Civil-protection and army teams that suspect a chemical, biological or radiological release need readings and air samples before anyone walks in. They need a small tracked reconnaissance robot, driven by radio, that two people can lift out of a van. It goes through doors and up kerbs and stairs, shows the scene from above its own hull, takes air samples near the floor and higher up, and carries the team's own detectors.

It must take two handheld detectors: one 300 mm long and 86 mm across its head (1.2 kg), one 108 x 56 x 75 mm (0.43 kg). Samples go into short-term detector tubes to EN ISO 17621, 7 x 125 mm, and unused tubes must stay closed. The team's chargers serve 30 V class lithium batteries. If the link is lost or the stop is pressed, all motion must cease and the robot must hold on a slope.

| Need | Target or limit |
|---|---|
| Yearly volume | 40 |
| Mass, with detectors | 36 kg at most |
| Width | 600 mm at most |
| Length, stowed | 800 mm at most |
| Extra payload on the deck | 25 kg |
| Speed on level ground | 6 km/h |
| Step / slope | 250 mm / 35° |
| Endurance, mixed duty | 4 h |
| Samples per outing | 6 or more |
| Sampling height | floor to 500 mm |
| Camera height | 500 mm or more |
| Radio range, open ground | 300 m |
| Protection | IP55, hosed down after use |
| Production cost, without detectors | €25,000 |
| Tooling, in all | €25,000 |

## Design

**What the brief loads the robot with**

I size for the mass I expect, 41.2 kg, plus 25 kg on the deck: 66.2 kg, or 649 N.

- Slope: 649 × sin 35° = 372 N of track pull.
- Turning on the spot, friction 0.8: 0.8 × 649 × 480 / (4 × 444) = 140 N per track.
- Standing on two wheels at one end: 325 N per wheel.

**Getting over 250 mm within 800 mm**

| Choice | Taken | Rejected, and why |
|---|---|---|
| Climbing | Swinging flippers, 248 mm to the tip axle | A fixed raised nose with the same tip makes the robot about 830 mm long |
| Flipper drive | One shaft, one motor | Two drives allow separate angles, but add a motor, gear stage and clutch to a robot already too heavy |
| Track motors | End to end on the rear axle line | Motors beside the axle need another belt or gear stage |
| Keeping samples apart | Turning carousel | A valve for every tube adds eight coils and their hoses |

The flipper's tip axle passes 250 mm at 39° above level. Stowed, the flippers lie back beside the hull and end 7 mm ahead of the drive pods. With the probe back at its stop and the mast upright, the robot is 732 mm long, detectors included.

Across the width come a 250 mm hull, two 50 mm flipper belts, two 76 mm tracks and running gaps: 520 mm. Each track gearmotor is 127 mm long, which leaves 10 mm between their backs.

**Torque at each axis**

| Axis | Needs | Drive gives |
|---|---|---|
| Each track | 372 / 2 × 0.081 m = 15.1 Nm, before belt losses | 16 Nm rated, 24 peak |
| Flippers | 649 × 240 / 728 = 214 N at the tip; × 0.248 m = 53 Nm | 75 Nm; clutch slips at 90 |
| Probe | 0.1 kg at 0.396 m = 0.4 Nm, plus a light tube | 3 Nm; slips at 5 |
| Carousel | 2 × 100 N × 0.15 × 0.025 m = 0.75 Nm, plus O-ring drag | 2 Nm |
| Mast | 2.5 kg at 0.281 m = 6.9 Nm | 8 Nm; slips at 12 |
| Pan, tilt | 1 kg, 40 mm off axis = 0.4 Nm | 0.8 Nm |

The flipper figure puts the centre of mass midway between the axles. At 90 Nm the flipper reducer sees 90 × 17/54 = 28 Nm, under its 30 Nm rating.

Peak track torque means 24 / 0.081 = 296 N of belt pull. The wheel overhangs its outer 6003 bearing by 23 mm and the bearings are 18 mm apart, so the outer one takes 296 × 41/18 = 674 N, with the belt's pretension and the ground load on top. A separate carrier holds these bearings, so belt pull stays out of the reducer.

If one flipper takes all 90 Nm, the 13 mm core left between the shaft's two keyseats sees 16 × 90,000 / (π × 13³) = 209 MPa in shear. That calls for heat-treated 42CrMo4, which yields at about 430 MPa in shear; fatigue at the keyseats is still to be worked out.

**Tracks that steer and absorb shocks**

The tracks are bought toothed belts with steel cords and welded cleats. Guides under both belt edges straddle the wheels, so the teeth stay unbroken. Twenty-four curved, pliable spokes in each main wheel are the only suspension. This saves sprung arms, at the price of a harder ride. How long PP stands it has to be tested before the mould is cut. A draw screw moves the rear axle 8 mm, which takes up 16 mm of belt.

**Sampling from the floor up**

The bent probe swings at the sampler's front corner. Its nozzle stands about 636 mm high when raised and meets the floor after 110° of its 115° forward travel. The clutch limits a knock to 5 / 0.396 = 13 N at the nozzle. Air passes through the hollow probe shaft.

The carousel holds eight tubes between two PTFE shoes. One spring closes both faces. Only one station is open to the pump; O-rings close the other seven.

The mast puts the camera axis 605 mm up when upright. A worm drive holds it without power.

**What 40 a year allows**

| Pieces | Material | Process |
|---|---|---|
| Hull sides, pods, column | aluminium 6061-T6 | milled |
| Belly | aluminium 5052-H32 | laser-cut, folded |
| Deck, tray, module plate | aluminium 6061-T6 | laser-cut, drilled; the deck's underside is milled round its bosses |
| Flipper plates | aluminium 7075-T6 | laser-cut, drilled |
| Wheel and flipper shafts | alloy steel 42CrMo4 | turned, keyseated |
| Main wheels | PP | injection moulded, rim skimmed |
| Road wheels | acetal | turned |
| Flipper pulleys, tip wheels, sampler case | PA12 | sintered |
| Carousel shoes | PTFE | milled |

The tooling limit leaves room for few moulds. I spend it on the main wheel, because one shape serves all four places: 160 a year. Machining its 24 curved openings and 51 belt grooves each time would be slow. The mould asks for 0.55° of draft, so the rim is skimmed to a cylinder afterwards. The other plastic pieces are cut from stock or sintered without tools.

**Power, stopping and wiring**

Lithium cells, eight in series and five in parallel, give 29.6 V and 444 Wh. The battery lies low in the hull, 10 mm above a removable skid hatch, and charges in place.

The track motors are wound for 7500 rpm free at 30 V. With the battery nearly empty, at 24 V, that gives 7500 × 24/30 / 26 = 231 rpm at the wheel. A 5200 rpm winding would give 160, and 6 km/h needs 196. The price is current: 20 A for the rated torque instead of 14, so the drivers are rated for 25 A. The motor leads are 2.5 mm² with silicone insulation.

A contactor feeds the motors. Its coil circuit runs through the stop button and the computer's watchdog. A separate relay feeds the spring-applied brakes, so a turning motor can't hold them open. A 36 V chopper takes braking energy that the battery refuses.

The radio's whip stands on the rear right pod, away from the mast. One round cable serves the camera head. Its free loop is 190 mm long, against the 169 mm needed with the mast flat. Pan stops at 183° each way, so no slip ring is needed.

**Keeping water out**

Foam gaskets close deck, hatch and sampler door. Metal bosses on deck and hatch set the squeeze, so payload and knocks don't crush the foam. Lip seals or O-rings close the shafts that enter a housing, except the mast's, which relies on its sealed bearing. Membrane vents level the pressure.

**Assembly and service**

1. Screw the hull together round the flipper shaft and motor.
2. Build and wire each drive pod on the bench, then fit it whole.
3. Fit the electronics and deck, then flippers, wheels and tracks.
4. Add the sampler with its mast, then the detector tray.
5. Push the battery in from below and close the hatch.

Four M6 screws free the front module and four M5 the tray. Tubes are changed through a door with two thumb screws. A battery change means eight hatch screws, which I accept because charging is in place.

**Check against the brief**

| Target | Verdict |
|---|---|
| 40 a year | Met: one mould, otherwise general machines |
| 36 kg | **Missed**: about 41 kg estimated. Hull, pods, flippers, tray and front module must together lose 41.2 − 36 = 5.2 kg, plus whatever the estimate may be short by; how thin their pieces can go has to be worked out, and it costs stiffness and milling time |
| Width 600 mm | Met: 520 mm |
| Stowed length 800 mm | Met: 732 mm |
| Payload 25 kg | To be tested. A 230 mm strip of the 3 mm deck sees 250 × 230/4 / 345 = 42 MPa, but the modules leave little free deck. May the load take the place of the detector tray, fastened at its four screw points, on outings without the detectors? It would sit toward the rear, so tipping back on the 35° slope has to be tested with it |
| 6 km/h | To be tested: it needs 196 rpm; the motor's free speed at 24 V gives 231. Rated torque costs 108 W / 0.75 Nm = 144 rad/s at the motor, 53 rpm at the wheel. A drag of a tenth of the weight asks 65/2 × 0.081 = 2.6 Nm per track and so costs 2.6/16 × 53 = 9 rpm, which leaves 222; the true drag of belts and ground is open |
| Step 250 mm | To be tested: reach and torque suffice; grip, stairs and whether the centre of mass passes the edge are open |
| Slope 35° | To be tested: 15.1 of 16 Nm before losses, so long climbs draw on peak torque and heat the motors; how long they may last has to be worked out |
| Stop and hold | To be tested: each track motor's brake must hold 15.1/26 = 0.58 Nm at the motor, a rating that the motor's order must state. The computer must drop its watchdog output when the link is lost; probe, pan and tilt have no brake and may sag |
| 4 h | To be tested: 444 Wh / 110 W = 4.0 h, with no reserve; aged or cold cells fall short, so it needs a bigger battery or a lower draw |
| 6 samples, standard tubes | Met: 8. Their tips are broken off at loading, so the O-rings that keep unused tubes closed have to be leak-tested |
| Floor to 500 mm | Met: floor to 636 mm |
| Camera 500 mm | Met: 605 mm, mast upright |
| Detectors | Met: cradles shaped to the 86 mm head and the 108 × 56 mm body |
| 30 V chargers | Open: 29.6 V nominal fits the class, but the cells charge to 33.6 V. Do the team's chargers end there? |
| Radio 300 m | To be tested |
| IP55 | To be tested |
| Cost and tooling | Not costed; quotes must settle both before release. One shared wheel mould, bought belts and gearmotors, and laser-cut or sintered pieces serve them |

Other weak spots: the hatch clears flat ground by only 28 mm, and both flippers always stand at the same angle.

To the buyer: the model that follows is still 5.2 kg too heavy. That holds up its release, because two people have to lift the robot. The payload's place and the chargers' end voltage wait for your answer.

design.py (build123d, millimetres) builds the pieces and their assembly, and ends with product, the parts list, where each made piece names the folder of its shop programs. Its other words: bodies: what moves as one, the first standing still; joins: how the copies of a body hold; joints: a tree, each at 0 in the pose drawn; stops: copies that meet at the end of a range; couples: gears, screws, belts and cables; followers: pushed along until they touch; rolls: how it runs on the floor; cables: drawn only; order: each copy with the way it comes from, and how far; show: about six seconds of the product at work; along: threaded on before the wire is fixed; pushed: stays until it is moved on; carries: the load of its use; yearly: how many are made in a year; spec: the ratings, loads, sizes and flows of such a product; drives: what moves each axis; tools: tool points with their payload. Part 1 of 6:

FILE: design.py
"""Tracked CBRN reconnaissance robot: two tracks, two flippers, an air sampler with a swinging probe, a camera mast and a detector tray.

x points forward, y to the robot's left, z up. Hull, tray, sampler and column pieces are drawn from the robot's origin,
round pieces along their own z, and the pieces of the camera head from their joint."""

import functools
import math
from collections import namedtuple
from contextlib import contextmanager

from build123d import *


# ---------------------------------------------------------------- sizes

# Tracks. Stations that end in _Y are distances from the centre plane.
AXLE_X, AXLE_Z = 240, 95
TRACK_Y, TRACK_W, TRACK_TOOTH_W, TRACK_BACK_R = 222, 76, 46, 86
BELT_PITCH, BELT_TOOTH_H, BELT_CORD = 10, 2.5, 0.9  # T10 profile
T10_GAP = [(1, -3.6), (1, 3.6), (-3, 2), (-3, -2)]  # from the pulley's rim
CLEAT_H, TEETH_PER_CLEAT = 9, 3
WHEEL_TEETH, TIP_TEETH, TRACK_TEETH, FLIPPER_TEETH = 51, 22, 147, 87
WHEEL_R = WHEEL_TEETH * BELT_PITCH / math.tau - BELT_CORD
TIP_R = TIP_TEETH * BELT_PITCH / math.tau - BELT_CORD
WHEEL_Y, WHEEL_W, WHEEL_RIM_R, WHEEL_BOSS_R, SPOKES = 194, 56, 73.6, 38, 24
WHEEL_LIP, WHEEL_WALL, WHEEL_BEVEL, GROOVE_R, DRAFT = 3.5, 3.2, 1.5, 1, 0.55
SPOKE_T, SPOKE_BACK, SPOKE_ROOT_R = 3.8, 14, 1.4
GUIDE_W, GUIDE_H, GUIDE_FLANK = 10, 6, 20  # K10 V-guides under both edges of the track
WEB_Y, CAP_Y, HUB_END_Y = 229, 233, 236
HUB_D, HUB_PILOT_D, HUB_CIRCLE_D = 54, 34, 43
ROAD_X, ROAD_R, ROAD_EDGE = 36, 38, WHEEL_W / 2
ROAD_Z = AXLE_Z - WHEEL_R + BELT_TOOTH_H + ROAD_R
PLATE_T, PILLAR_L = 6, 39
BRACKET_POINTS = [(-78, 90), (-78, 52), (-150, 52)]
TWIN_GAP, TWIN_WEB, TWIN_FACE, TWIN_EDGE = 5, 13, 19, 24  # twin wheels, from the middle of their plate
SLEEVE_D, SLEEVE_FLANGE_D, SLEEVE_PROUD = 12, 20, 0.1
BOSS_HALF = 11
SLIP = 0.04  # taken off a shaft that slides into its bore
TIGHT = 0.01  # interference of a bearing's ring
STOP_PIN_HOLE = 2.98  # for a 3 m6 dowel pin

# Track drive
REDUCER_Y, ADAPTER_T, CARRIER_Y, CARRIER_D, CARRIER_FLANGE_T = 132, 8, 138, 66, 7
REDUCER_SHOULDER_Y, END_GAP = 135.5, 1  # coupling and pinion stand clear of their gearheads' shoulders
COUPLING_Y, COUPLING_L, SPINDLE_Y = REDUCER_SHOULDER_Y + END_GAP, 39, 158
TRACK_REDUCER_L, TRACK_MOTOR_D, TRACK_MOTOR_L = 65, 60, 38
SADDLE_W, SADDLE_L, SADDLE_TOP, PAD_T, PAD_SQUEEZED, RAIL_LEAD_IN = 42, 36, 32.5, 1.5, 1.2, 1.5
SADDLE_Y = REDUCER_Y - TRACK_REDUCER_L - (TRACK_MOTOR_L + SADDLE_L) / 2
INNER_BEARING_Y, OUTER_BEARING_Y, SEAL_Y, REAR_HUB_Y = 176, 194, 206, 214
REDUCER_CIRCLE_D, REDUCER_PILOT_D, REDUCER_SHAFT_D = 40, 32, 14
CARRIER_FLANGE_D, CARRIER_SLOT_W, TENSION_TRAVEL, DRAW_SCREW_Y = 112, 6, 8, 163
CARRIER_POINTS = [(x, y) for x in (-25, 25) for y in (-42, 42)]
FACE_SEAL_D, FACE_SEAL_W, FACE_SEAL_DEPTH = 80, 2.8, 1.6  # groove for a 78 x 2 O-ring

# Flippers
FLIPPER_L, FLIPPER_ANGLE, FLIPPER_Y, FLIPPER_W, FLIPPER_BACK_T = 248, 16, 155, 50, 3.5
FLIPPER_TAPER = math.degrees(math.asin((WHEEL_R - TIP_R) / FLIPPER_L))
FLIPPER_SLOTS = [(95, 54), (120, 46), (145, 37), (170, 27), (195, 16)]  # station, length
STRIP_START, STRIP_L, STRIP_H, STRIP_T, STRIP_GAP, STRIP_PITCH = 58, 146, 21, 12, 3, 35
RIB_W, RIB_H, RIB_CHANNEL_W, RIB_CHANNEL_H = 7, 4, 10, 6  # the belt's guide rib and its way between the strips
MAGNET_Y, SHAFT_MID_Y, ROOT_Y, PULLEY_Y, FRONT_HUB_Y = 94, 107, 131, 160, 165
PULLEY_RIM_D, SHAFT_WAIST, SHAFT_RAMP = 150, (20, -59, 90), 7  # the waist's diameter and ends
IDLER_Y, IDLER_W, IDLER_RIM_R, IDLER_HUB_R, IDLER_SPOKES, IDLER_SPOKE_W = 131.5, 18.5, 72, 31, 8, 7
IDLER_WEB, IDLER_BEARING_Y, SPIRAL_RING_T = 11.5, 134.5, 0.8
FLIPPER_CARRIER_Y, FLIPPER_CARRIER_D, BEARING_FLOAT = 103, 50, 1
LEAD_IN_L, LEAD_IN_ANGLE = 2, 20  # leads the carrier's O-ring into the side plate, to ISO 3601-2
FLIPPER_MODULE, FLIPPER_PINION_Z, FLIPPER_GEAR_Z = 2, 17, 54
FLIPPER_MOTOR_X = AXLE_X - FLIPPER_MODULE * (FLIPPER_PINION_Z + FLIPPER_GEAR_Z) / 2
FLIPPER_MOTOR_Y, MOTOR_PLATE_T, PINION_FOOT, PINION_W = 68, 8, 10, 16
CLUTCH_Y, GEAR_Y, GEAR_W, LINING_T = 62, 78, 14, 2
GEAR_WEB_Y, GEAR_WEB_T, GEAR_RIM_D = 82, 6, 94
CLUTCH_FLATS, CLUTCH_FLAT_L, CLUTCH_FLANGE_T, CLUTCH_COLLAR_T, CLUTCH_PLATE_T, DISC_SPRING_H = 36, 18.5, 4.5, 7.5, 4, 4.2
MOTOR_PILLARS = [(138, 58), (138, 132), (184, 144), (184, 46)]

# Hull
HULL_Y, SIDE_T, FLOOR_Z, SIDE_TOP, DECK_Z, DECK_T, BELLY_T = 125, 10, 35, 166, 170, 3, 2
INSIDE_Y, EDGE_Y = HULL_Y - SIDE_T, HULL_Y - SIDE_T / 2
DECK_FOAM_T, DECK_BOSS_H, DECK_BOSS_OFFSET = 1.5, DECK_Z - DECK_T - SIDE_TOP, 10
REAR_X, TAIL_X, NOSE_X, NOSE_RAMP, REAR_RAMP, BELLY_BEND_R = -300, -185, 302, 33, 35, 5
BAR = 16
FLOOR_BARS = [-164, -18, 108]
TUBE_D, TUBE_WALL, TUBE_SPIGOT_D = 100, 3, 97
SIDE_POCKETS = [(-54, -20, 56, 142), (-12, 44, 74, 146), (80, 126, 56, 146)]  # x0, x1, z0, z1
FRONT_POCKET, EARTH_POINTS = (148, 196, 56, 134), [(20, 65), (70, 67)]
POD_Y, POD_FRONT_X, POD_TOP, POD_WALL, POD_THIN_WALL, POD_FLOOR_T = 180, -62, 166, 5, 3.5, 8
POD_POINTS = [(-205, 157), (-71, 157), (-71, 71), (-115, 44), (-200, 44), (-291, 128)]
SLIDE_T, SLIDE_Y = 3, TRACK_Y + TRACK_W / 2 - 1
ANTENNA_AT, ANTENNA_L, ANTENNA_LEAN = (-287, -162), 394, 10
SWITCH_PANEL_X, SWITCH_PANEL_T, SWITCH_BOX, SWITCH_WALL = -285, 3, (38, 112, AXLE_Z + TUBE_D / 2, 181), 2.5  # y0, y1, z0, z1
STOP_AT, SWITCH_AT, SWITCH_WAY, CHARGE_AT = (92, 163), (58, 163), (75, 155), (140, 98)  # y, z
SOCKETS = [(-11, -98), (-11, 60)]
NOSE_LAMP_Y, NOSE_EYE_Z, TAIL_EYE, VENT_AT = 62, 118, (150, 148), (-60, 152)

# Electrics
SHELF_Z, SHELF_T, LID_Z, LID_T = FLOOR_Z + BAR, 3, 113, 3
SPACER_L = LID_Z - SHELF_Z
BATTERY_X, BATTERY_SIZE, BATTERY_SOCKET_AT = sum(FLOOR_BARS[1:]) / 2, (108.5, 228, 70), (12, -7)
HATCH_T, FOAM_T, FOAM_SQUEEZED, CRUSH_GAP = 3, 3, 2, 10
HATCH_Y, HATCH_SCREW_Y, HATCH_BEVEL, LIMITER_D = 127, 121, 2, 7
HATCH_Z = FLOOR_Z - BELLY_T - FOAM_SQUEEZED
BATTERY_Z, BAY = HATCH_Z + CRUSH_GAP, (FLOOR_BARS[1] + BAR / 2, FLOOR_BARS[2] - BAR / 2, -INSIDE_Y, INSIDE_Y)
CONTACTOR_AT, CONTACTOR_HOLES, CHOPPER_AT = (-62, 62), 46, (-119, 62)
POWER_BOARD, POWER_BOARD_AT = (120, 100), (-95, -40, SHELF_Z + 12)
MODULE_BOARD, MODULE_BOARDS_AT = (86, 48), [(82, -62, DECK_Z + 12), (175, -62, DECK_Z + 12)]
BOARD_T, BOARD_HOLE_EDGE = 1.6, 4.5
POWER_SOCKETS = {"battery": (48, 20), "charger": (52, -6), "main switch": (28, 40), "contactor": (0, 40), "coil": (-12, 2), "right driver": (-50, 12), "flipper driver": (-50, 23),
                 "left driver": (-50, 34), "front module": (22, -26), "rear module": (40, -26), "computer": (14, -43), "radio": (-6, -43), "stop button": (-42, -14),
                 "chopper": (-42, 45), "right brake": (-46, -43), "left brake": (-36, -43), "flipper brake": (-26, -43)}
MODULE_SOCKETS = {"in": (-37, 0), "out": (37, 0), "a": (-26.5, 18), "b": (-11, 18), "c": (4.5, 18), "camera": (22.5, 18)}
DRIVER_H, DRIVER_HOLES = 16, 60
POD_DRIVER_AT, FLIPPER_DRIVER_AT, READ_HEAD_Z = (-135, 118), (137, 95), AXLE_Z + 47
COMPUTER_AT, RADIO_AT = (45, 42), (45, -48)

# Detector tray
TRAY_X0, TRAY_X1, TRAY_Z, TRAY_T = -278, -26, 231, 4
POST_XS, POST_SIZE = (-253, -45), (32, 15)
GAMMA_AT, GAMMA_DIP, GAMMA_HEAD, GAMMA_HEAD_D = (-52, -62, 263), 4, 185, 86
CRADLE_XS, CRADLE_W, CRADLE_BED, SADDLE_XS, SADDLE_H = (-178, -70), 72, 8, (-272, -240), 14
STRAP_X, STRAP_W, STRAP_T = -250, 20, 1.5
GAS_AT, GAS_SIZE = (-140, 18, 255), (108, 56, 75)
INTERFACE_AT, LEAD_PLUG_L, GAS_FILTER_L = (-124, -35), 34, 35
CORD_D, CORD_XS, CORD_HOLE_YS, CORD_NOTCH_Y, CRADLE_GRIP = 4, (-120, -183), (55, -22), -121, 6.5
GAS_CORD_X, GAS_CORD_EYE = -103, (-17, 262)  # y and z of the eye on the cradle

# Sampler
MODULE_Z, MODULE_NUTS = DECK_Z + 6, [(17, -12), (216, 68)]
ACCESSORY_HOLES = [(22.5 * k, -111.5) for k in range(1, 10)]
CASE_X0, CASE_X1, CASE_Y, CASE_TOP, CASE_WALL, CASE_CHAMFER = 44, 275, -100, 480, 3, 32
ARCH_X, ARCH_R, BROW_R = 112, 215, 55
BACK_Y, BACK_T = -23, 4
PLINTH_X0, PLINTH_X1, PLINTH_Y, PLINTH_TOP = 30, 277, -104, 260
RAIL_X0, RAIL_L, RAIL_W, RAIL_H = 60, 182, 12, 18
RAIL_YS = (PLINTH_Y + CASE_WALL + RAIL_W / 2, BACK_Y - RAIL_W / 2)
PLINTH_SCREW_XS, PLINTH_SCREW_Z, EXHAUST_AT = range(76, 227, 50), 187, (151, 211)
HANDLE_X, HANDLE_SPAN, HANDLE_H, HANDLE_BEND_R = 108, 62, 37, 12
HANDLE_W, HANDLE_T, HANDLE_EDGE_R = 12, 8, 3
HANDLE_Y = (CASE_Y + CASE_WALL + BACK_Y) / 2
HANDLE_PAD_T = 8
COVER_POINTS = [(52, 275), (52, 440), (HANDLE_X - 18, 471), (HANDLE_X + 18, 471), (209, 447), (267, 350)]
LUG_X, LUG_YS, LUG_H, LUG_SINK = 290, (-90, -40), 38, 3
FRAME_X, FRAME_T, FRAME_TOP, TONGUE_T, TONGUE_H = 86, 8, 440, 2, 4
DOORWAY, DOOR_LAP, DOOR_T = (112, 188, 278, 400), 13, 3
CAROUSEL_AT, CAROUSEL_MODULE, CAROUSEL_Z, CAROUSEL_PINION_Z, CAROUSEL_TEETH_W = (150, -60), 0.8, 85, 17, 6
SAMPLE_TUBE_D, SAMPLE_TUBE_L, SAMPLE_TUBES, TUBE_CIRCLE_R = 7, 125, 8, 25  # short-term detector tubes, EN ISO 17621
DRUM_D, DRUM_GEAR_T, DRUM_DISC_T, DRUM_WEB_T, SEAT_D, SEAT_FLOOR, SEAT_DEPTH, PORT_D = 65, 14, 28, 5, 11, 3, 11, 2.5
SHOE_T, SHOE_FLAT, SHOE_PIN_R, STUB_D, STUB_SEAT, BRACKET_T = 10, 32, 14, 10, 3, 8
SHOE_SPRING_D, SHOE_SPRING_WIRE, SHOE_SPRING_FREE, SHOE_SPRING_L = 16, 2, 25, 17
DRUM_BOTTOM = PLINTH_TOP + BRACKET_T + SHOE_T
DISC_BOTTOM = DRUM_BOTTOM + SEAT_FLOOR + SAMPLE_TUBE_L - SEAT_DEPTH
DRUM_TOP = DISC_BOTTOM + DRUM_DISC_T
HEAD_BRACKET_Z = DRUM_TOP + SHOE_T + SHOE_SPRING_L
PUMP_AT = (200, 228)
HOME_Z, HOME_ANGLE = DRUM_TOP - 6, 67.5  # the magnet in the disc
PROBE_AT, PROBE_Y, PROBE_D, PROBE_WALL, PROBE_BEND_R = (256, 272), -117, 10, 1.5, 40
PROBE_ANGLE, PROBE_LEGS, PROBE_BENDS, PROBE_SOCKET = 111, (173, 193, 114), (58, 28), 16
PROBE_HALF, PROBE_RANGE, PROBE_PIN = 7, (-5, 115), (11, 135)
FERRULE_L, NOZZLE_L = 14, 31
GEAR_CASE, GEAR_CASE_Y, GEAR_LID_Y, GEAR_LID_T = (223, 294, 248, 316), -109, -86, 6
GEAR_CASE_POINTS = [(230, 255), (230, 290), (258, 309), (287, 255)]
GEAR_LID_POINTS = [(229, 305), (288, 274)]
PROBE_GEAR_Z, PROBE_PINION_Z, PROBE_MOTOR_ANGLE, CAN_D = 36, 18, 45, 38
CAN_L, PROBE_SHAFT_END_Y = BACK_Y - GEAR_LID_Y - GEAR_LID_T, GEAR_LID_Y + GEAR_LID_T + 8
SLIP_HUB_Y, SLIP_HUB_D, SLIP_HUB_L, SLIP_FLATS = GEAR_LID_Y - 1.2, 20, 14.6, 18  # the probe's clutch
SLIP_FLANGE_T, PROBE_GEAR_W, SLIP_PLATE_T, SLIP_SPRING_H, PROBE_PINION_W = 2, 5.5, 1.5, 2.2, 6.5
HEAD_SOCKET_AT, MOTOR_SOCKET_AT, CABLE_CLIP_AT, MOTOR_PLUG_L = (112, 222), (55.5, 204), (212, 252), 40  # on the back plate

# Mast and camera head. Stations that end in _S run along the mast from its pivot.
MAST_AT, MAST_LEAN, MAST_D, MAST_WALL = (272, 6, 324), 32, 16, 2
COLUMN_W, COLUMN_Y0, COLUMN_Y1, COLUMN_TOP, COLUMN_WALL = 58, 20, 76, 345, 6
CHEEK_Y, CHEEK_T, KNUCKLE_W = -16, 8, 24
KNUCKLE_TAIL, MAST_STOP = 22, (13.1, 24, 13.2)  # the lug's face, front and top from the pivot: it stops the mast at -3 and 93 degrees
MAST_FOOT_S, SOCKET_S, MAST_TOP_S, PAN_BASE_S, PAN_LEDGE_S, PAN_LID_S, FORK_S = 17, 115, 140, 149, 172, 184, 201
PAN_R, PAN_NOSE, PAN_COVE_R, PAN_LID_T, PAN_ANGLE = 36, 72, 12, 13, -82
PAN_GEAR_Z, PAN_PINION_Z, PAN_LEAD_R, PAN_LEAD_S = 52, 26, 18, MAST_TOP_S + 1
PAN_CENTRES, PAN_LOBE, CUP_D, CUP_BORE, CUP_SEAT, CUP_L = (PAN_GEAR_Z + PAN_PINION_Z) / 2, 62, 31, 27, 4, 40  # the motor hangs on the far side
THIN_SEAL_W, PAN_PIN_R, PAN_RING_T, PAN_LUG_HALF, PAN_LOST_MOTION = 3, 18, 4, 8, 16  # the last two are angles
PAN_BEARING_S, PAN_FOOT_S = PAN_LID_S + PAN_LID_T - THIN_SEAL_W - 5, PAN_BASE_S - 2  # the locating and the floating 6802 bearing
FORK_HALF, FORK_DEPTH, FORK_BASE_H, ARM_T, ARM_COVER_H, ARM_TOP = 35, 46, 31, 5, 14, 97
TILT_CENTRES, TILT_ANGLE = 62.7, 25  # the centres draw a 186 mm belt taut
TILT_MOTOR_Z, FORK_BORE_Z, FORK_BORE_D = 17.5, 16, 26  # the cables pass under the motor
TILT_Z = TILT_MOTOR_Z + TILT_CENTRES
TILT_RANGE, TILT_PIN_R = (-45, 90), 17
TILT_PULLEY_Z, TILT_PINION_Z = 40, 20  # GT2
CAMERA_HALF, CAMERA_BACK, CAMERA_FRONT, CAMERA_WALL, BEZEL_T = 31, -36, 30, 4, 6
LAMP_AT, PYROMETER_AT, SPARE_PORT_AT, LAMP_BLOCK_X, LAMP_BLOCK_TOP = (0, 48), (27, 58), (-27, 58), (-10, 34), 70
SMALL_MOTOR_D, SMALL_MOTOR_L, EAR_HALF, FLAT_PINION_GAP = 22, 62, 16, 2.5  # gearmotor of pan, tilt and carousel
FLAT_SHAFT_D, PROBE_MOTOR_SHAFT_D, D_FLAT = 4, 6, 0.5  # gearmotor shafts with a flat

# Standard parts
COARSE = {3: 0.5, 4: 0.7, 5: 0.8, 6: 1.0}
CLEARANCE = {3: 3.4, 4: 4.5, 5: 5.5, 6: 6.6}
CAP, BUTTON, SUNK, GRUB = "ISO4762", "ISO7380", "ISO10642", "ISO4026"
CAP_HEAD = {3: 5.5, 4: 7, 5: 8.5, 6: 10}
BUTTON_HEAD = {3: 5.7, 4: 7.6, 5: 9.5, 6: 10.5}
HEX_KEY = {3: 2, 4: 2.5, 5: 3, 6: 4}
CLINCH_D = {5: 6.35, 6: 8.7}  # holes for clinch nuts
BEARINGS = {"688": (8, 10.6, 16, 5), "6800": (10, 12.9, 19, 5), "6802": (15, 17.9, 24, 5), "6805": (25, 28.5, 37, 7), "6903": (17, 21.2, 30, 7),
            "6003": (17, 22.8, 35, 10), "6004": (20, 27, 42, 12), "6807": (35, 38.5, 47, 7)}  # bore, inner ring, outside, width; all with two contact seals (2RS)

# ---------------------------------------------------------------- frames

UP, DOWN, FRONT, BACK, LEFT, RIGHT = (0, 0, 1), (0, 0, -1), (1, 0, 0), (-1, 0, 0), (0, 1, 0), (0, -1, 0)
ON_BASE, FROM_TOP = (Align.CENTER, Align.CENTER, Align.MIN), (Align.CENTER, Align.CENTER, Align.MAX)
FLIP, ABOUT = Rot(180, 0, 0), Rot(0, 180, 0)
HERE = Location()
SIDES = {"right": -1, "left": 1}


def polar(r, angle, centre=(0, 0)):
    return centre[0] + r * math.cos(math.radians(angle)), centre[1] + r * math.sin(math.radians(angle))


def rightward(x, z, y=0):
    """A frame whose z points to the robot's right and whose y points up."""
    return Pos(x, y, z) * Rot(90, 0, 0)


def leftward(x, z, y=0):
    return rightward(x, z, y) * ABOUT


def outward(frame, side):
    return frame * ABOUT if side > 0 else frame


def forward(x, y, z):
    return Pos(x, y, z) * Rot(0, 90, 0)


def backward(x, y, z):
    return Pos(x, y, z) * Rot(0, -90, 0)


def across(y):
    """A sketch plane with the robot's x and z; extrusions go to the right."""
    return Plane.XZ.offset(-y)


def on_top(z, points):
    return [Pos(x, y, z) for x, y in points]


def below(z, points):
    return [Pos(x, y, z) * FLIP for x, y in points]


def on_right(y, points):
    return [rightward(x, z, y) for x, z in points]


def on_left(y, points):
    return [leftward(x, z, y) for x, z in points]


def on_both(y, points):
    return on_right(-y, points) + on_left(y, points)


def pairs(xs, y):
    return [(x, side * y) for x in xs for side in (-1, 1)]


def ring(d, count, start=0):
    return [polar(d / 2, start + 360 * k / count) for k in range(count)]


def board_holes(size, centre=(0, 0)):
    return [(centre[0] + i * (size[0] / 2 - BOARD_HOLE_EDGE), centre[1] + j * (size[1] / 2 - BOARD_HOLE_EDGE)) for i in (-1, 1) for j in (-1, 1)]


REAR_AXLE, FRONT_AXLE = rightward(-AXLE_X, AXLE_Z), rightward(AXLE_X, AXLE_Z)
FLIPPER = FRONT_AXLE * Rot(0, 0, FLIPPER_ANGLE)
LOWER_RUN = Rot(0, 0, FLIPPER_TAPER) * Pos(0, -WHEEL_R)  # where the flipper belt leaves its pulley
STRIP = LOWER_RUN * Pos(STRIP_START + STRIP_L / 2, STRIP_GAP + STRIP_H / 2)
STRIP_HOLES = [((k - 1.5) * STRIP_PITCH, 0) for k in range(4)]
FLIPPER_MOTOR = leftward(FLIPPER_MOTOR_X, AXLE_Z, FLIPPER_MOTOR_Y)
GAMMA = Pos(*GAMMA_AT) * Rot(0, GAMMA_DIP, 0)
GAMMA_BOOT = GAMMA * backward(-GAMMA_HEAD, 0, 0)
GAMMA_PORT, GAS_PORT, GAS_INLET = forward(0, 2, 5), forward(GAS_SIZE[0] / 2, 0, 27), forward(GAS_SIZE[0] / 2, 4, 52)
CAROUSEL = Pos(*CAROUSEL_AT, 0)
CAROUSEL_MOTOR = CAROUSEL * Pos(-CAROUSEL_MODULE * (CAROUSEL_Z + CAROUSEL_PINION_Z) / 2, 0, DRUM_BOTTOM - FLAT_PINION_GAP)
DRUM_ENDS = CAROUSEL * Pos(0, 0, DRUM_BOTTOM), CAROUSEL * Pos(0, 0, DRUM_TOP) * FLIP  # z points into the drum
SHOE_PORT, SHOE_PIN = forward(SHOE_FLAT, 0, SHOE_T / 2), (CAROUSEL_AT[0] + SHOE_PIN_R, CAROUSEL_AT[1])
HOME_MAGNET = CAROUSEL * Rot(0, 0, HOME_ANGLE) * forward(DRUM_D / 2, 0, HOME_Z)
STATIONS = ring(2 * TUBE_CIRCLE_R, SAMPLE_TUBES)
PROBE = rightward(*PROBE_AT, PROBE_Y) * Rot(0, 0, PROBE_ANGLE)
PROBE_MOTOR_AT = polar((PROBE_GEAR_Z + PROBE_PINION_Z) / 2, PROBE_MOTOR_ANGLE, PROBE_AT)
PROBE_MOTOR = rightward(*PROBE_MOTOR_AT, GEAR_LID_Y + GEAR_LID_T)
SLIP_HUB = PROBE * Pos(0, 0, PROBE_Y - SLIP_HUB_Y)
PROBE_KNEE = (PROBE_LEGS[0], 0)
PROBE_WRIST = polar(PROBE_LEGS[1], -PROBE_BENDS[0], PROBE_KNEE)
PROBE_TIP = Pos(*polar(PROBE_LEGS[2], -sum(PROBE_BENDS), PROBE_WRIST)) * Rot(0, 0, -sum(PROBE_BENDS)) * Rot(0, 90, 0)
MAST = Pos(*MAST_AT) * Rot(0, MAST_LEAN, 0)
PIVOT = (MAST_AT[0], MAST_AT[2])
PAN_MOTOR = Rot(0, 0, -90) * Pos(-PAN_CENTRES, 0, PAN_LEDGE_S + 2)
FORK = MAST * Pos(0, 0, FORK_S) * Rot(0, 0, PAN_ANGLE)
ARM_FACE = FORK_HALF + ARM_T
TILT_MOTOR = leftward(0, TILT_MOTOR_Z, ARM_FACE + 2) * Rot(0, 0, 90)
CAMERA = FORK * Pos(0, 0, TILT_Z) * Rot(0, -TILT_ANGLE, 0)
KNUCKLE_WAY, LAMP_WAY = backward(-12, 0, 11.5), Pos(6, 0, CAMERA_HALF)
EARS = [(0, -EAR_HALF), (0, EAR_HALF)]

# ---------------------------------------------------------------- screws: each place is under a head, with z out of the work

Screws = namedtuple("Screws", "kind d length places")


def moved(frame, places):
    return [frame * place for place in places]


SIDE_SCREWS = Screws(SUNK, 4, 20, on_both(HULL_Y, [(TAIL_X + SIDE_T / 2, z) for z in (62, 100, 138)] + [(x, FLOOR_Z + BAR / 2) for x in FLOOR_BARS] + [(NOSE_X - BAR / 2, SIDE_TOP - BAR / 2)]))
EARTH_SCREWS = Screws(BUTTON, 5, 8, on_right(-HULL_Y, EARTH_POINTS))
BELLY_SCREWS = Screws(BUTTON, 4, 10, below(FLOOR_Z - BELLY_T, pairs((-140, -45, 140, 240), EDGE_Y) + pairs([TAIL_X + SIDE_T / 2], 40)))
HATCH_SCREWS = Screws(SUNK, 4, 16, below(HATCH_Z - HATCH_T, pairs((BATTERY_X - 45, BATTERY_X + 45), HATCH_SCREW_Y) + pairs(FLOOR_BARS[1:], 40)))
NOSE_SCREWS = Screws(BUTTON, 4, 10, [forward(NOSE_X + BELLY_T, y, z) for z, y in pairs((85, 130), EDGE_Y) + pairs([SIDE_TOP - BAR / 2], 30)])
DECK_SCREWS = Screws(SUNK, 4, 12, on_top(DECK_Z, pairs((-165, -105, 25, 115, 205, 272), EDGE_Y) + pairs([TAIL_X + SIDE_T / 2], 32) + pairs([NOSE_X - BAR / 2], 55)))
POD_SCREWS = Screws(CAP, 5, 60, on_both(POD_Y - 5, POD_POINTS))
SLIDE_POINTS = [(x, 150) for x in (-178, -135, -92)]
SLIDE_SCREWS = Screws(SUNK, 4, 8, on_top(POD_TOP + SLIDE_T, [(x, side * y) for x, y in SLIDE_POINTS for side in (-1, 1)]))
BRACKET_SCREWS = Screws(CAP, 6, 55, on_both(TRACK_Y + PLATE_T / 2 + 1.6, BRACKET_POINTS))
MOTOR_PLATE_SCREWS = Screws(CAP, 6, 55, on_right(FLIPPER_MOTOR_Y, MOTOR_PILLARS))
REDUCER_SCREWS = Screws(SUNK, 5, 16, on_top(ADAPTER_T, ring(REDUCER_CIRCLE_D, 4)))
ADAPTER_SCREWS = Screws(CAP, 4, 55, on_top(POD_Y + CARRIER_FLANGE_T + 1, ring(53, 4, 45)))
CARRIER_SCREWS = Screws(CAP, 5, 20, on_top(POD_Y + CARRIER_FLANGE_T + 1, CARRIER_POINTS))
DRAW_SCREWS = Screws(CAP, 6, 40, [backward(REAR_X - 1, side * DRAW_SCREW_Y, AXLE_Z) for side in (-1, 1)])
WHEEL_SCREWS = Screws(CAP, 4, 16, on_top(CAP_Y + 2, ring(HUB_CIRCLE_D, 8)))
REAR_END_SCREW = Screws(SUNK, 6, 20, [Pos(0, 0, HUB_END_Y + 5.5)])
FRONT_END_SCREW = Screws(SUNK, 6, 20, [Pos(0, 0, HUB_END_Y + 5.5)])
FLIPPER_CARRIER_SCREWS = Screws(SUNK, 5, 12, on_top(HULL_Y + 5, ring(62, 4, 45)))
ROOT_SCREWS = Screws(BUTTON, 5, 12, on_top(FLIPPER_Y + PLATE_T / 2, ring(45, 6)))
PULLEY_SCREWS = Screws(BUTTON, 4, 16, below(PULLEY_Y + 4, ring(HUB_CIRCLE_D, 4)))
STRIP_SCREWS = Screws(CAP, 3, 25, on_top(PLATE_T / 2 + STRIP_T - 4, STRIP_HOLES))
TWIN_SCREW = Screws(BUTTON, 4, 10, below(-TWIN_FACE - 2, [(0, 0)]))
TWIN_HEAD_SCREW = Screws(BUTTON, 4, 8, on_top(TWIN_FACE + 3, [(0, 0)]))
CLUTCH_GRUB = Screws(GRUB, 4, 8, [Pos(0, -20.5, GEAR_WEB_Y + GEAR_WEB_T + LINING_T + CLUTCH_FLANGE_T + CLUTCH_COLLAR_T / 2) * Rot(90, 0, 0)])
READ_HEAD_SCREWS = Screws(CAP, 3, 25, on_left(-INSIDE_Y + 20, [(AXLE_X + dx, READ_HEAD_Z) for dx in (-9, 9)]))
DRIVER_SCREWS = Screws(CAP, 3, 20, on_top(DRIVER_H, [(-DRIVER_HOLES / 2, 0), (DRIVER_HOLES / 2, 0)]))
POD_DRIVERS = {-1: leftward(*POD_DRIVER_AT, POD_FLOOR_T - POD_Y), 1: rightward(*POD_DRIVER_AT, POD_Y - POD_FLOOR_T)}
FLIPPER_DRIVER = leftward(*FLIPPER_DRIVER_AT, -INSIDE_Y) * Rot(0, 0, 90)
CHOPPER = Pos(*CHOPPER_AT, SHELF_Z + SHELF_T)
SHELF_SCREWS = Screws(BUTTON, 4, 10, on_top(SHELF_Z + SHELF_T, pairs(FLOOR_BARS[:2], 98)))
LID_SCREWS = Screws(CAP, 4, 75, on_top(LID_Z + LID_T, pairs(FLOOR_BARS[1:], 72)))
POWER_BOARD_SCREWS = Screws(CAP, 3, 6, on_top(POWER_BOARD_AT[2] + BOARD_T, board_holes(POWER_BOARD, POWER_BOARD_AT)))
BOX_SCREWS = Screws(BUTTON, 3, 5, on_top(LID_Z + LID_T + 2, [(x + dx, y + dy) for x, y in (COMPUTER_AT, RADIO_AT) for dx, dy in ((-50, -18), (50, 18))]))
BATTERY_SOCKET_SCREWS = Screws(BUTTON, 3, 5, on_top(LID_Z + LID_T + 2, [(BATTERY_SOCKET_AT[0] + dx, BATTERY_SOCKET_AT[1]) for dx in (-17, 17)]))
CONTACTOR_SCREWS = Screws(BUTTON, 4, 8, on_top(SHELF_Z + SHELF_T + 4, [(CONTACTOR_AT[0], CONTACTOR_AT[1] + side * CONTACTOR_HOLES / 2) for side in (-1, 1)]))
SWITCH_BOX_SCREWS = Screws(BUTTON, 4, 16, [forward(TAIL_X + SIDE_T, y, SWITCH_WAY[1]) for y in (SWITCH_BOX[0] + 9, SWITCH_BOX[1] - 9)])
SWITCH_PANEL_SCREWS = Screws(BUTTON, 3, 8, [backward(SWITCH_PANEL_X, y, z) for y in (SWITCH_BOX[0] + 5, SWITCH_BOX[1] - 5) for z in (SWITCH_BOX[2] + 5, SWITCH_BOX[3] - 5)])
TRAY_SCREWS = Screws(CAP, 5, 80, on_top(TRAY_Z, pairs(POST_XS, EDGE_Y)))
GAMMA_SCREWS = Screws(CAP, 4, 10, on_top(TRAY_Z + CRADLE_GRIP, [(x, GAMMA_AT[1]) for x in (-88, -158)]))
GAS_SCREWS = Screws(CAP, 4, 10, on_top(TRAY_Z + CRADLE_GRIP, [(GAS_AT[0] + dx, GAS_AT[1]) for dx in (-30, 30)]))
INTERFACE_SCREWS = Screws(BUTTON, 4, 8, below(TRAY_Z - TRAY_T - 4, [(INTERFACE_AT[0] + dx, INTERFACE_AT[1] + dy) for dx, dy in ((-40, -73), (40, -73), (0, 73))]))
MODULE_SCREWS = Screws(CAP, 6, 20, on_top(MODULE_Z, [(62, -EDGE_Y), (170, -EDGE_Y)]))
MODULE_NUT_SCREWS = Screws(CAP, 6, 16, on_top(MODULE_Z, MODULE_NUTS))
RAIL_SCREWS = Screws(SUNK, 4, 16, below(DECK_Z, [(x, y) for x in (101, 201) for y in RAIL_YS]))
PLINTH_SCREWS = Screws(BUTTON, 4, 12, on_right(PLINTH_Y, [(x, PLINTH_SCREW_Z) for x in PLINTH_SCREW_XS]))
BACK_SCREWS = Screws(BUTTON, 4, 12, on_left(BACK_Y + BACK_T, [(x, PLINTH_SCREW_Z) for x in PLINTH_SCREW_XS]))
EXHAUST_SCREWS = Screws(BUTTON, 3, 10, on_right(PLINTH_Y, [(EXHAUST_AT[0] + dx, EXHAUST_AT[1]) for dx in (-10, 10)]))
COVER_SCREWS = Screws(BUTTON, 3, 10, on_left(BACK_Y + BACK_T, COVER_POINTS))
HANDLE_SCREWS = Screws(BUTTON, 5, 16, below(CASE_TOP - HANDLE_PAD_T, [(HANDLE_X, HANDLE_Y + side * HANDLE_SPAN / 2) for side in (-1, 1)]))
MODULE_BOARD_SCREWS = Screws(CAP, 3, 6, [place for at in MODULE_BOARDS_AT for place in on_top(at[2] + BOARD_T, board_holes(MODULE_BOARD, at))])
PUMP_SCREWS = Screws(BUTTON, 3, 10, on_left(BACK_Y + BACK_T, [(PUMP_AT[0] + dx, PUMP_AT[1]) for dx in (-15, 15)]))
CLIP_SCREW = Screws(BUTTON, 4, 5, on_left(BACK_Y + BACK_T + 1, [(CABLE_CLIP_AT[0] - 11, CABLE_CLIP_AT[1])]))
FRAME_SCREWS = Screws(BUTTON, 4, 12, on_left(BACK_Y + BACK_T, [(FRAME_X, z) for z in (250, 340, FRAME_TOP - 10)]))
FRAME_FOOT_SCREWS = Screws(SUNK, 4, 35, below(DECK_Z, [(FRAME_X, y) for y in RAIL_YS]))
LUG_SCREWS = Screws(CAP, 4, 40, on_top(MODULE_Z + LUG_H - LUG_SINK, [(LUG_X, y) for y in LUG_YS]))
DOOR_SCREWS = Screws(BUTTON, 4, 10, on_left(BACK_Y + BACK_T + FOAM_SQUEEZED + DOOR_T, [(CAROUSEL_AT[0], z) for z in (DOORWAY[2] - DOOR_LAP / 2, DOORWAY[3] + DOOR_LAP / 2)]))
FOOT_SCREWS = Screws(SUNK, 4, 16, on_left(BACK_Y + BACK_T, [(CAROUSEL_AT[0] + dx, PLINTH_TOP + BRACKET_T / 2) for dx in (-24, 12)]))
HEAD_BRACKET_SCREWS = Screws(SUNK, 4, 16, on_left(BACK_Y + BACK_T, [(CAROUSEL_AT[0] + dx, HEAD_BRACKET_Z + BRACKET_T / 2) for dx in (-4, 13)]))
STUB_SCREWS = [Screws(SUNK, 5, 16, places) for places in (below(PLINTH_TOP, [CAROUSEL_AT]), on_top(HEAD_BRACKET_Z + BRACKET_T, [CAROUSEL_AT]))]
DRUM_SCREWS = Screws(SUNK, 3, 12, below(-DRUM_WEB_T, ring(22, 4)))  # z = 0 is the end of the hub
EAR_SCREWS = Screws(BUTTON, 3, 6, on_top(0, EARS))
GEAR_CASE_SCREWS = Screws(SUNK, 4, 40, on_right(GEAR_CASE_Y, GEAR_CASE_POINTS))
GEAR_LID_SCREWS = Screws(SUNK, 4, 30, on_right(GEAR_CASE_Y, GEAR_LID_POINTS))
PILLAR_SCREWS = Screws(SUNK, 4, 12, on_left(BACK_Y + BACK_T, GEAR_CASE_POINTS))
PROBE_MOTOR_SCREWS = Screws(SUNK, 3, 10, on_top(GEAR_LID_T, ring(26, 4)))
PROBE_GRUB = Screws(GRUB, 4, 8, [backward(-13.5, 0, 0)])
PROBE_TUBE_GRUB = Screws(GRUB, 4, 5, [Pos(26, -10, 0) * Rot(90, 0, 0)])
COLUMN_SCREWS = Screws(SUNK, 5, 16, below(DECK_Z, [(PIVOT[0] + dx, y) for dx in (-18, 18) for y in (COLUMN_Y0 + 10, COLUMN_Y1 - 16)]))
COLUMN_LID_SCREWS = Screws(BUTTON, 3, 8, on_left(COLUMN_Y1 + 2, [(PIVOT[0] + dx, z) for dx in (-25, 25) for z in (MODULE_Z + 6, COLUMN_TOP - 4)]))
WORM_SCREWS = Screws(SUNK, 4, 12, on_right(COLUMN_Y0, [(PIVOT[0] + dx, PIVOT[1] + dz) for dx in (-13, 13) for dz in (8, -20)]))
CHEEK_SCREWS = Screws(CAP, 5, 35, on_right(CHEEK_Y + 6.5, [(PIVOT[0], z) for z in (266, 284)]))
MAST_GRUB = Screws(GRUB, 3, 4, [forward(12, 0, 24)])
SOCKET_GRUBS = Screws(GRUB, 4, 12, [Rot(0, 0, angle) * forward(20, 0, MAST_TOP_S - 6) for angle in (60, 120)])
COLLAR_SCREW = Screws(BUTTON, 3, 4, [Rot(0, 0, -50) * forward(12, 0, SOCKET_S + 5)])
PAN_FLOOR_SCREWS = Screws(SUNK, 3, 10, on_top(PAN_BASE_S + 3, ring(38, 3)))
PAN_LID_SCREWS = [Screws(CAP, 3, 45, below(PAN_BASE_S, [(0, -32.5), (32.5, 0), (0, PAN_LOBE - 4)])), Screws(CAP, 3, 35, below(PAN_BASE_S + PAN_COVE_R, pairs([5 - PAN_NOSE], 12)))]
PAN_GRUB = Screws(GRUB, 4, 6, [forward(13.5, 0, PAN_LEDGE_S + 0.5)])
FORK_SCREWS = Screws(SUNK, 3, 10, below(-3, pairs((-16.5, 16.5), 6)))
ARM_SCREWS = Screws(CAP, 3, 12, on_left(ARM_FACE, [(x, FORK_BASE_H / 2 + dz) for x in (-16, 16) for dz in (-9.5, 9.5)]))
ARM_COVER_SCREWS = Screws(BUTTON, 3, 16, on_left(ARM_FACE + ARM_COVER_H - 2.5, [(x, 52) for x in (-17, 17)]))
LEAK_TEST_SCREW = Screws(BUTTON, 3, 6, [backward(-FORK_DEPTH / 2, ARM_FACE + 6, 66)])
TRUNNION_SCREWS = Screws(SUNK, 3, 8, on_top(0, ring(20, 3, 90)))
PULLEY_GRUB = Screws(GRUB, 3, 4, [Pos(0, 9, 2) * Rot(-90, 0, 0)])
BEZEL_SCREWS = Screws(SUNK, 3, 12, [forward(CAMERA_FRONT + BEZEL_T, y, z) for y, z in pairs((-26, 26), 26)])
ZOOM_SCREWS = Screws(SUNK, 3, 8, [backward(CAMERA_BACK, 0, z) for z in (-12, 12)])
LAMP_BLOCK_SCREWS = Screws(CAP, 3, 40, on_top(CAMERA_HALF + 36, pairs([LAMP_BLOCK_X[0] + 5], 17)))

# ---------------------------------------------------------------- features


def bore(places, d, depth):
    """Holes from each place down its z."""
    with Locations(*places):
        Cylinder(d / 2, depth, align=FROM_TOP, mode=Mode.SUBTRACT)


def seen_from(origin, screws, frames):
    return [origin.inverse() * frame * place for frame in frames for place in screws.places]


def clearance(screws, origin=HERE, frames=(HERE,), sink=0):
    """Clearance holes, countersunk or counterbored where the head asks for it. origin: where the piece lies among the screws."""
    places, d = seen_from(origin, screws, frames), CLEARANCE[screws.d]
    bore(places, d, screws.length)
    if screws.kind == SUNK:
        mouth = 2.24 * screws.d + 0.1
        with Locations(*places):
            Cone(d / 2, mouth / 2, (mouth - d) / 2, align=FROM_TOP, mode=Mode.SUBTRACT)
    if sink:
        bore(moved_up(places, sink), CAP_HEAD[screws.d] + 1, sink)


def moved_up(places, by):
    return [place * Pos(0, 0, by) for place in places]


def tapped(places, d, depth, pitch=None):
    """Blind threads, with the tap drill's run-out below them."""
    pitch = pitch or COARSE[d]
    bore(places, d, depth)
    bore(places, d - pitch, depth + 2 * pitch)


def thread(screws, origin=HERE, frames=(HERE,), through=0):
    """The threads that the screws go into: blind, or on through the wall for a further length."""
    places = seen_from(origin, screws, frames)
    if through:
        bore(places, screws.d, screws.length + through)
    else:
        tapped(places, screws.d, screws.length + 1.5 * COARSE[screws.d] + 0.2)


def block(x0, x1, y0, y1, z0, z1, mode=Mode.ADD):
    with Locations(((x0 + x1) / 2, (y0 + y1) / 2, (z0 + z1) / 2)):
        Box(abs(x1 - x0), abs(y1 - y0), abs(z1 - z0), mode=mode)


def panel(u0, u1, v0, v1, r=0, mode=Mode.ADD):
    """A rectangle of the current sketch, by its edges."""
    with Locations(((u0 + u1) / 2, (v0 + v1) / 2)):
        if r:
            RectangleRounded(abs(u1 - u0), abs(v1 - v0), r, mode=mode)
        else:
            Rectangle(abs(u1 - u0), abs(v1 - v0), mode=mode)


def outline(*corners, mode=Mode.ADD):
    """A polygon of the current sketch; a third number rounds that corner."""
    with BuildSketch() as shape:
        Polygon(*[corner[:2] for corner in corners], align=None)
        for x, y, *r in corners:
            if r:
                fillet(shape.vertices().sort_by_distance((x, y, 0))[0], r[0])
    add(upward(shape.face()), mode=mode)


def half_section(*corners):
    """The half section of a round piece from (diameter, z); a third number chamfers that corner."""
    points = [Vector(d / 2, z) for d, z, *_ in corners]
    cut = []
    for k, (_, _, *size) in enumerate(corners):
        ends = (points[k - 1], points[(k + 1) % len(points)])
        cut += [points[k] + (end - points[k]).normalized() * size[0] for end in ends] if size else [points[k]]
    with BuildSketch(Plane.XZ) as section:
        Polygon(*cut, align=None)
    return section.sketch


def bush(inside, outside, length, edge=0):
    """A plain ring standing on z = 0."""
    size = (edge,) if edge else ()
    with BuildPart() as piece:
        revolve(half_section((inside, 0, *size), (outside, 0, *size), (outside, length, *size), (inside, length, *size)), Axis.Z)
    return piece.part


def keyway(d, width, depth, z0, z1):
    """DIN 6885 keyway in a bore, toward +y."""
    block(-width / 2, width / 2, 0, d / 2 + depth, z0, z1, Mode.SUBTRACT)


def key_shape(width, length, floor, z):
    """The outline of a round-ended key on a shaft along z, to be extruded toward +y."""
    with BuildSketch(Plane(origin=(0, floor, z), x_dir=UP, z_dir=LEFT)) as shape:
        SlotOverall(length, width)
    return shape.sketch


def gear_outline(module, teeth, z=0, backlash=0.08):
    """Involute teeth of 20 degrees, the first on +x."""
    pitch_r, tip_r, root_r = module * teeth / 2, module * (teeth / 2 + 1), module * (teeth / 2 - 1.25)
    base_r = pitch_r * math.cos(math.radians(20))

    def involute(r):
        angle = math.acos(min(base_r / r, 1))
        return math.tan(angle) - angle

    def half(r):
        return math.degrees(module * (math.pi / 2 - backlash) / (2 * pitch_r) + involute(pitch_r) - involute(r))

    foot_r, step = max(base_r, root_r), 360 / teeth
    flank, edges = [foot_r, (foot_r + tip_r) / 2, tip_r], []

    def arc(*spots):
        return Edge.make_three_point_arc(*[(*polar(r, angle), z) for r, angle in spots])

    for angle in (k * step for k in range(teeth)):
        for way in (-1, 1):
            edges.append(arc(*[(r, angle + way * half(r)) for r in flank]))
            if foot_r > root_r:
                edges.append(Edge.make_line(*[(*polar(r, angle + way * half(foot_r)), z) for r in (root_r, foot_r)]))
        edges.append(arc(*[(tip_r, angle + way * half(tip_r)) for way in (-1, 0, 1)]))
        edges.append(arc(*[(root_r, angle + a) for a in (half(foot_r), step / 2, step - half(foot_r))]))
    return upward(Face(Wire(edges)))


def upward(face):
    return face if face.normal_at().Z > 0 else -face


def prisms(points, places, z0, z1, mode=Mode.ADD):
    """One tooth, cleat or gap at each place."""
    first = Solid.extrude(upward(Face(Wire.make_polygon([(x, y, z0) for x, y in points]))), (0, 0, z1 - z0))
    add([place * first for place in places], mode=mode)


def belt_grooves(radius, teeth, z0, z1):
    """The tooth gaps of a T10 pulley, the first on +y."""
    places = [Rot(0, 0, 90 + 360 * k / teeth) * Pos(radius, 0) for k in range(teeth)]
    prisms(T10_GAP, places, z0, z1, Mode.SUBTRACT)


def taper(r0, r1, length, mode=Mode.ADD):
    """Two circles, at the origin and along +x, with their tangents."""
    angle = math.degrees(math.acos((r0 - r1) / length))
    with BuildSketch() as shape:
        with BuildLine():
            ThreePointArc(polar(r0, angle), (-r0, 0), polar(r0, -angle))
            ThreePointArc(polar(r1, angle, (length, 0)), (length + r1, 0), polar(r1, -angle, (length, 0)))
            for way in (-1, 1):
                Line(polar(r0, way * angle), polar(r1, way * angle, (length, 0)))
        make_face()
    add(shape.sketch, mode=mode)


def along_belt(r0, r1, length, count, start=0):
    """Evenly spaced places on a belt's root line, clockwise from where it leaves the top of the first wheel; x points out of the loop."""
    angle = math.degrees(math.acos((r0 - r1) / length))
    run = length * math.sin(math.radians(angle))
    far, near = math.radians(2 * angle) * (r1 + BELT_CORD), math.radians(360 - 2 * angle) * (r0 + BELT_CORD)
    whole, places = 2 * run + far + near, []
    for s in ((start + k * whole / count) % whole for k in range(count)):
        if s < run:
            places.append(Rot(0, 0, angle) * Pos(r0, -s))
        elif s < run + far:
            places.append(Pos(length, 0) * Rot(0, 0, angle - 2 * angle * (s - run) / far) * Pos(r1, 0))
        elif s < 2 * run + far:
            places.append(Pos(length, 0) * Rot(0, 0, -angle) * Pos(r1, run + far - s))
        else:
            places.append(Rot(0, 0, angle + (360 - 2 * angle) * (whole - s) / near) * Pos(r0, 0))
    return places

# ---------------------------------------------------------------- hull


@functools.cache
def side_plate():
    """What both side plates share, drawn as the right one."""
    with BuildPart() as piece:
        with BuildSketch(across(-INSIDE_Y)):
            outline((REAR_X + REAR_RAMP, FLOOR_Z, 10), (NOSE_X - NOSE_RAMP, FLOOR_Z, BELLY_BEND_R), (NOSE_X, FLOOR_Z + NOSE_RAMP, BELLY_BEND_R), (NOSE_X, SIDE_TOP),
                    (TAIL_X - 12, SIDE_TOP, 9), (TAIL_X - 20, DECK_Z), (REAR_X, DECK_Z, 4), (REAR_X, FLOOR_Z + REAR_RAMP, 10))
            panel(-170, -80, 54, 150, 10, Mode.SUBTRACT)  # cable way to the pod
        extrude(amount=SIDE_T)
        with BuildSketch(across(-HULL_Y)):
            for edges in SIDE_POCKETS:
                panel(*edges, 9)
        extrude(amount=-7, mode=Mode.SUBTRACT)
        bore([REAR_AXLE * Pos(0, 0, HULL_Y)], TUBE_SPIGOT_D, SIDE_T)
        mouth, radius = FRONT_AXLE * Pos(0, 0, HULL_Y), FLIPPER_CARRIER_D / 2
        bore([mouth], FLIPPER_CARRIER_D, SIDE_T)
        with Locations(mouth):  # lead-in for the carrier's O-ring
            Cone(radius, radius + LEAD_IN_L * math.tan(math.radians(LEAD_IN_ANGLE)), LEAD_IN_L, align=FROM_TOP, mode=Mode.SUBTRACT)
        clearance(SIDE_SCREWS)
        thread(POD_SCREWS, through=1)
        thread(FLIPPER_CARRIER_SCREWS, frames=[FRONT_AXLE], through=4)
        for screws in (BELLY_SCREWS, HATCH_SCREWS, NOSE_SCREWS, DECK_SCREWS, TRAY_SCREWS):
            thread(screws)
    return piece.part


def make_side_plate_right():
    with BuildPart() as piece:
        add(side_plate())
        with BuildSketch(across(-HULL_Y)):
            panel(*FRONT_POCKET, 9)
        extrude(amount=-7, mode=Mode.SUBTRACT)
        thread(EARTH_SCREWS, through=3)
        thread(MODULE_SCREWS)
        thread(READ_HEAD_SCREWS)
        thread(DRIVER_SCREWS, frames=[FLIPPER_DRIVER])
    return piece.part


def make_side_plate_left():
    with BuildPart() as piece:
        add(mirror(side_plate(), Plane.XZ, mode=Mode.PRIVATE))
        thread(MOTOR_PLATE_SCREWS, through=3)
        seat = rightward(FLIPPER_MOTOR_X, AXLE_Z, INSIDE_Y)
        bore([seat], 37 - TIGHT, 7)  # 6805 bearing of the flipper pinion
        bore([seat], 32, 7.5)
    return piece.part


def make_cross_tube():
    """Houses the two track motors."""
    inside, spigot = TUBE_D - 2 * TUBE_WALL, TUBE_SPIGOT_D - 0.1
    with BuildPart() as piece:
        revolve(half_section((inside, 1 - HULL_Y), (spigot, 1 - HULL_Y, 0.5), (spigot, -INSIDE_Y), (TUBE_D, -INSIDE_Y),
                             (TUBE_D, INSIDE_Y), (spigot, INSIDE_Y), (spigot, HULL_Y - 1, 0.5), (inside, HULL_Y - 1)), Axis.Z)
    return piece.part


def switch_way(wall=0):
    """The way through the tail plate that the switches' plugs pass."""
    with BuildSketch(Plane.YZ.offset(TAIL_X)) as shape:
        with Locations(SWITCH_WAY):
            SlotOverall(26 + 2 * wall, 12 + 2 * wall)
    return shape.sketch


def make_tail_plate():
    with BuildPart() as piece:
        block(TAIL_X, TAIL_X + SIDE_T, -INSIDE_Y, INSIDE_Y, FLOOR_Z, SIDE_TOP)
        with BuildSketch(Plane.YZ.offset(TAIL_X + SIDE_T)):
            for side in (-1, 1):
                panel(side * 4, side * (INSIDE_Y - 16), FLOOR_Z + 14, SIDE_TOP - 24, 10)
        extrude(amount=-8, mode=Mode.SUBTRACT)
        bore([backward(TAIL_X, *VENT_AT)], 12, SIDE_T)  # M12 x 1.5
        extrude(switch_way(1.8), amount=SIDE_T, mode=Mode.SUBTRACT)
        clearance(SWITCH_BOX_SCREWS)
        for screws in (SIDE_SCREWS, BELLY_SCREWS, DECK_SCREWS):
            thread(screws)
    return piece.part


def make_switch_box():
    """Lies on the cross tube and carries stop button and main switch at the rear, between the tracks and a hand's breadth from the nearer."""
    y0, y1, z0, z1 = SWITCH_BOX
    x0, knee, wall = SWITCH_PANEL_X + SWITCH_PANEL_T, TAIL_X - 45, SWITCH_WALL
    with BuildPart() as piece:
        with BuildSketch(across(y1)):
            outline((x0, z0), (TAIL_X, z0), (TAIL_X, SIDE_TOP), (knee, z1, 20), (x0, z1))
        extrude(amount=y1 - y0)
        with BuildSketch(across(y1 - wall)):
            outline((x0, z0 + wall), (TAIL_X - 10, z0 + wall), (TAIL_X - 10, SIDE_TOP), (knee, z1 - wall, 18), (x0, z1 - wall))
        extrude(amount=y1 - y0 - 2 * wall, mode=Mode.SUBTRACT)
        bosses = moved_up(SWITCH_PANEL_SCREWS.places, -SWITCH_PANEL_T)
        with Locations(*bosses):
            Cylinder(4.5, 10, align=FROM_TOP)
        bore(bosses, 4, 8)
        bore(moved_up(SWITCH_BOX_SCREWS.places, -SIDE_T), 5, 8.5)
        extrude(switch_way(1.5), amount=SIDE_T + 1)  # locates the box, and keeps the leads off the tail plate
        extrude(switch_way(), amount=SIDE_T + 1, both=True, mode=Mode.SUBTRACT)
    return piece.part


def make_switch_panel():
    with BuildPart() as piece:
        with BuildSketch(Plane.YZ.offset(SWITCH_PANEL_X)):
            panel(*SWITCH_BOX, 1)
        extrude(amount=SWITCH_PANEL_T)
        bore([backward(SWITCH_PANEL_X, *at) for at in (STOP_AT, SWITCH_AT)], 22.4, SWITCH_PANEL_T)  # IEC 60947-5-1 holes
        clearance(SWITCH_PANEL_SCREWS)
    return piece.part


def make_nose_bar():
    with BuildPart() as piece:
        block(NOSE_X - BAR, NOSE_X, -INSIDE_Y, INSIDE_Y, SIDE_TOP - BAR, SIDE_TOP)
        for screws in (SIDE_SCREWS, NOSE_SCREWS, DECK_SCREWS):
            thread(screws)
    return piece.part


def make_floor_bar():
    origin = Pos(FLOOR_BARS[1], 0, FLOOR_Z)
    with BuildPart() as piece:
        Box(BAR, 2 * INSIDE_Y, BAR, align=ON_BASE)
        with BuildSketch(Plane.XY.offset(BAR)):  # pockets between the screws
            for y0, y1 in ((-93, -77), (-67, -45), (-35, 35), (45, 67), (77, 93)):
                panel(-5.5, 5.5, y0, y1, 4.5)
        extrude(amount=3 - BAR, mode=Mode.SUBTRACT)
        thread(SIDE_SCREWS, origin)
        thread(HATCH_SCREWS, origin)
        for screws in (SHELF_SCREWS, LID_SCREWS):
            thread(screws, origin, through=10)
    return piece.part


def make_belly():
    """Floor, ramp and nose in one sheet, bedded in sealant."""
    slant = BELLY_T * math.tan(math.radians(22.5))
    with BuildPart() as piece:
        with BuildSketch(across(0)):
            outline((TAIL_X, FLOOR_Z - BELLY_T), (NOSE_X - NOSE_RAMP + slant, FLOOR_Z - BELLY_T, BELLY_BEND_R + BELLY_T),
                    (NOSE_X + BELLY_T, FLOOR_Z + NOSE_RAMP - slant, BELLY_BEND_R + BELLY_T), (NOSE_X + BELLY_T, SIDE_TOP), (NOSE_X, SIDE_TOP),
                    (NOSE_X, FLOOR_Z + NOSE_RAMP, BELLY_BEND_R), (NOSE_X - NOSE_RAMP, FLOOR_Z, BELLY_BEND_R), (TAIL_X, FLOOR_Z))
        extrude(amount=HULL_Y, both=True)
        with BuildSketch(Plane.XY.offset(FLOOR_Z)):  # the battery's opening
            panel(*BAY, 5)
        extrude(amount=-BELLY_T, mode=Mode.SUBTRACT)
        clearance(BELLY_SCREWS)
        clearance(HATCH_SCREWS)
        clearance(NOSE_SCREWS)
        bore([forward(NOSE_X + BELLY_T, y, NOSE_EYE_Z) for y in (-NOSE_LAMP_Y, 0, NOSE_LAMP_Y)], 12.4, BELLY_T)  # camera and lamps
    return piece.part


HATCH_ENDS = [(FLOOR_BARS[1] - BAR / 2, -1), (FLOOR_BARS[2] + BAR / 2, 1)]


def hatch_outline():
    panel(HATCH_ENDS[0][0], HATCH_ENDS[1][0], -HATCH_Y, HATCH_Y, 6)


def make_battery_hatch():
    """Skid plate under the battery, which stands 10 mm clear of it on two rubber rests and drops out with it.
    Its bosses seat on the belly, so that screws and knocks bear on metal and the gasket keeps its squeeze."""
    bottom = HATCH_Z - HATCH_T
    with BuildPart() as piece:
        with BuildSketch(Plane.XY.offset(HATCH_Z)):
            hatch_outline()
        extrude(amount=-HATCH_T)
        with BuildSketch(across(0)):  # bevels ride over a stair's nosing
            for x, way in HATCH_ENDS:
                outline((x, bottom), (x - way * HATCH_BEVEL, bottom), (x, bottom + HATCH_BEVEL))
        extrude(amount=HATCH_Y, both=True, mode=Mode.SUBTRACT)
        with Locations(*moved_up(HATCH_SCREWS.places, -HATCH_T)):
            Cylinder(LIMITER_D / 2, FOAM_SQUEEZED, align=FROM_TOP)
        clearance(HATCH_SCREWS)
    return piece.part


def make_hatch_gasket():
    """Closed-cell foam, squeezed from 3 to 2 mm."""
    with BuildPart() as piece:
        with BuildSketch(Plane.XY.offset(HATCH_Z)):
            hatch_outline()
            panel(*BAY, 5, Mode.SUBTRACT)
        extrude(amount=FOAM_T)
        bore(HATCH_SCREWS.places, LIMITER_D, HATCH_SCREWS.length)
    return piece.part


def deck_bosses():
    """One round each screw of the deck, and one on either side of each larger screw that passes through its rim."""
    larger = [place for place in TRAY_SCREWS.places + MODULE_SCREWS.places if place.position.X > TAIL_X]
    places = DECK_SCREWS.places + [Pos(way * DECK_BOSS_OFFSET, 0) * place for place in larger for way in (-1, 1)]
    return on_top(DECK_Z - DECK_T, [(place.position.X, place.position.Y) for place in places])


def make_deck():
    """Its bosses seat on the hull, so that screws and payload bear on metal and the gasket keeps its squeeze."""
    with BuildPart() as piece:
        with BuildSketch(Plane.XY.offset(DECK_Z)):
            panel(TAIL_X, NOSE_X + BELLY_T, -HULL_Y, HULL_Y, 2)
        extrude(amount=-DECK_T)
        with Locations(*deck_bosses()):
            Cylinder(LIMITER_D / 2, DECK_BOSS_H, align=FROM_TOP)
        clearance(DECK_SCREWS)
        clearance(TRAY_SCREWS)
        clearance(MODULE_SCREWS)
        bore(on_top(DECK_Z, MODULE_NUTS), CLINCH_D[6], DECK_T)  # closed M6 clinch nuts
        bore(on_top(DECK_Z, SOCKETS), 16.4, DECK_T)
    return piece.part
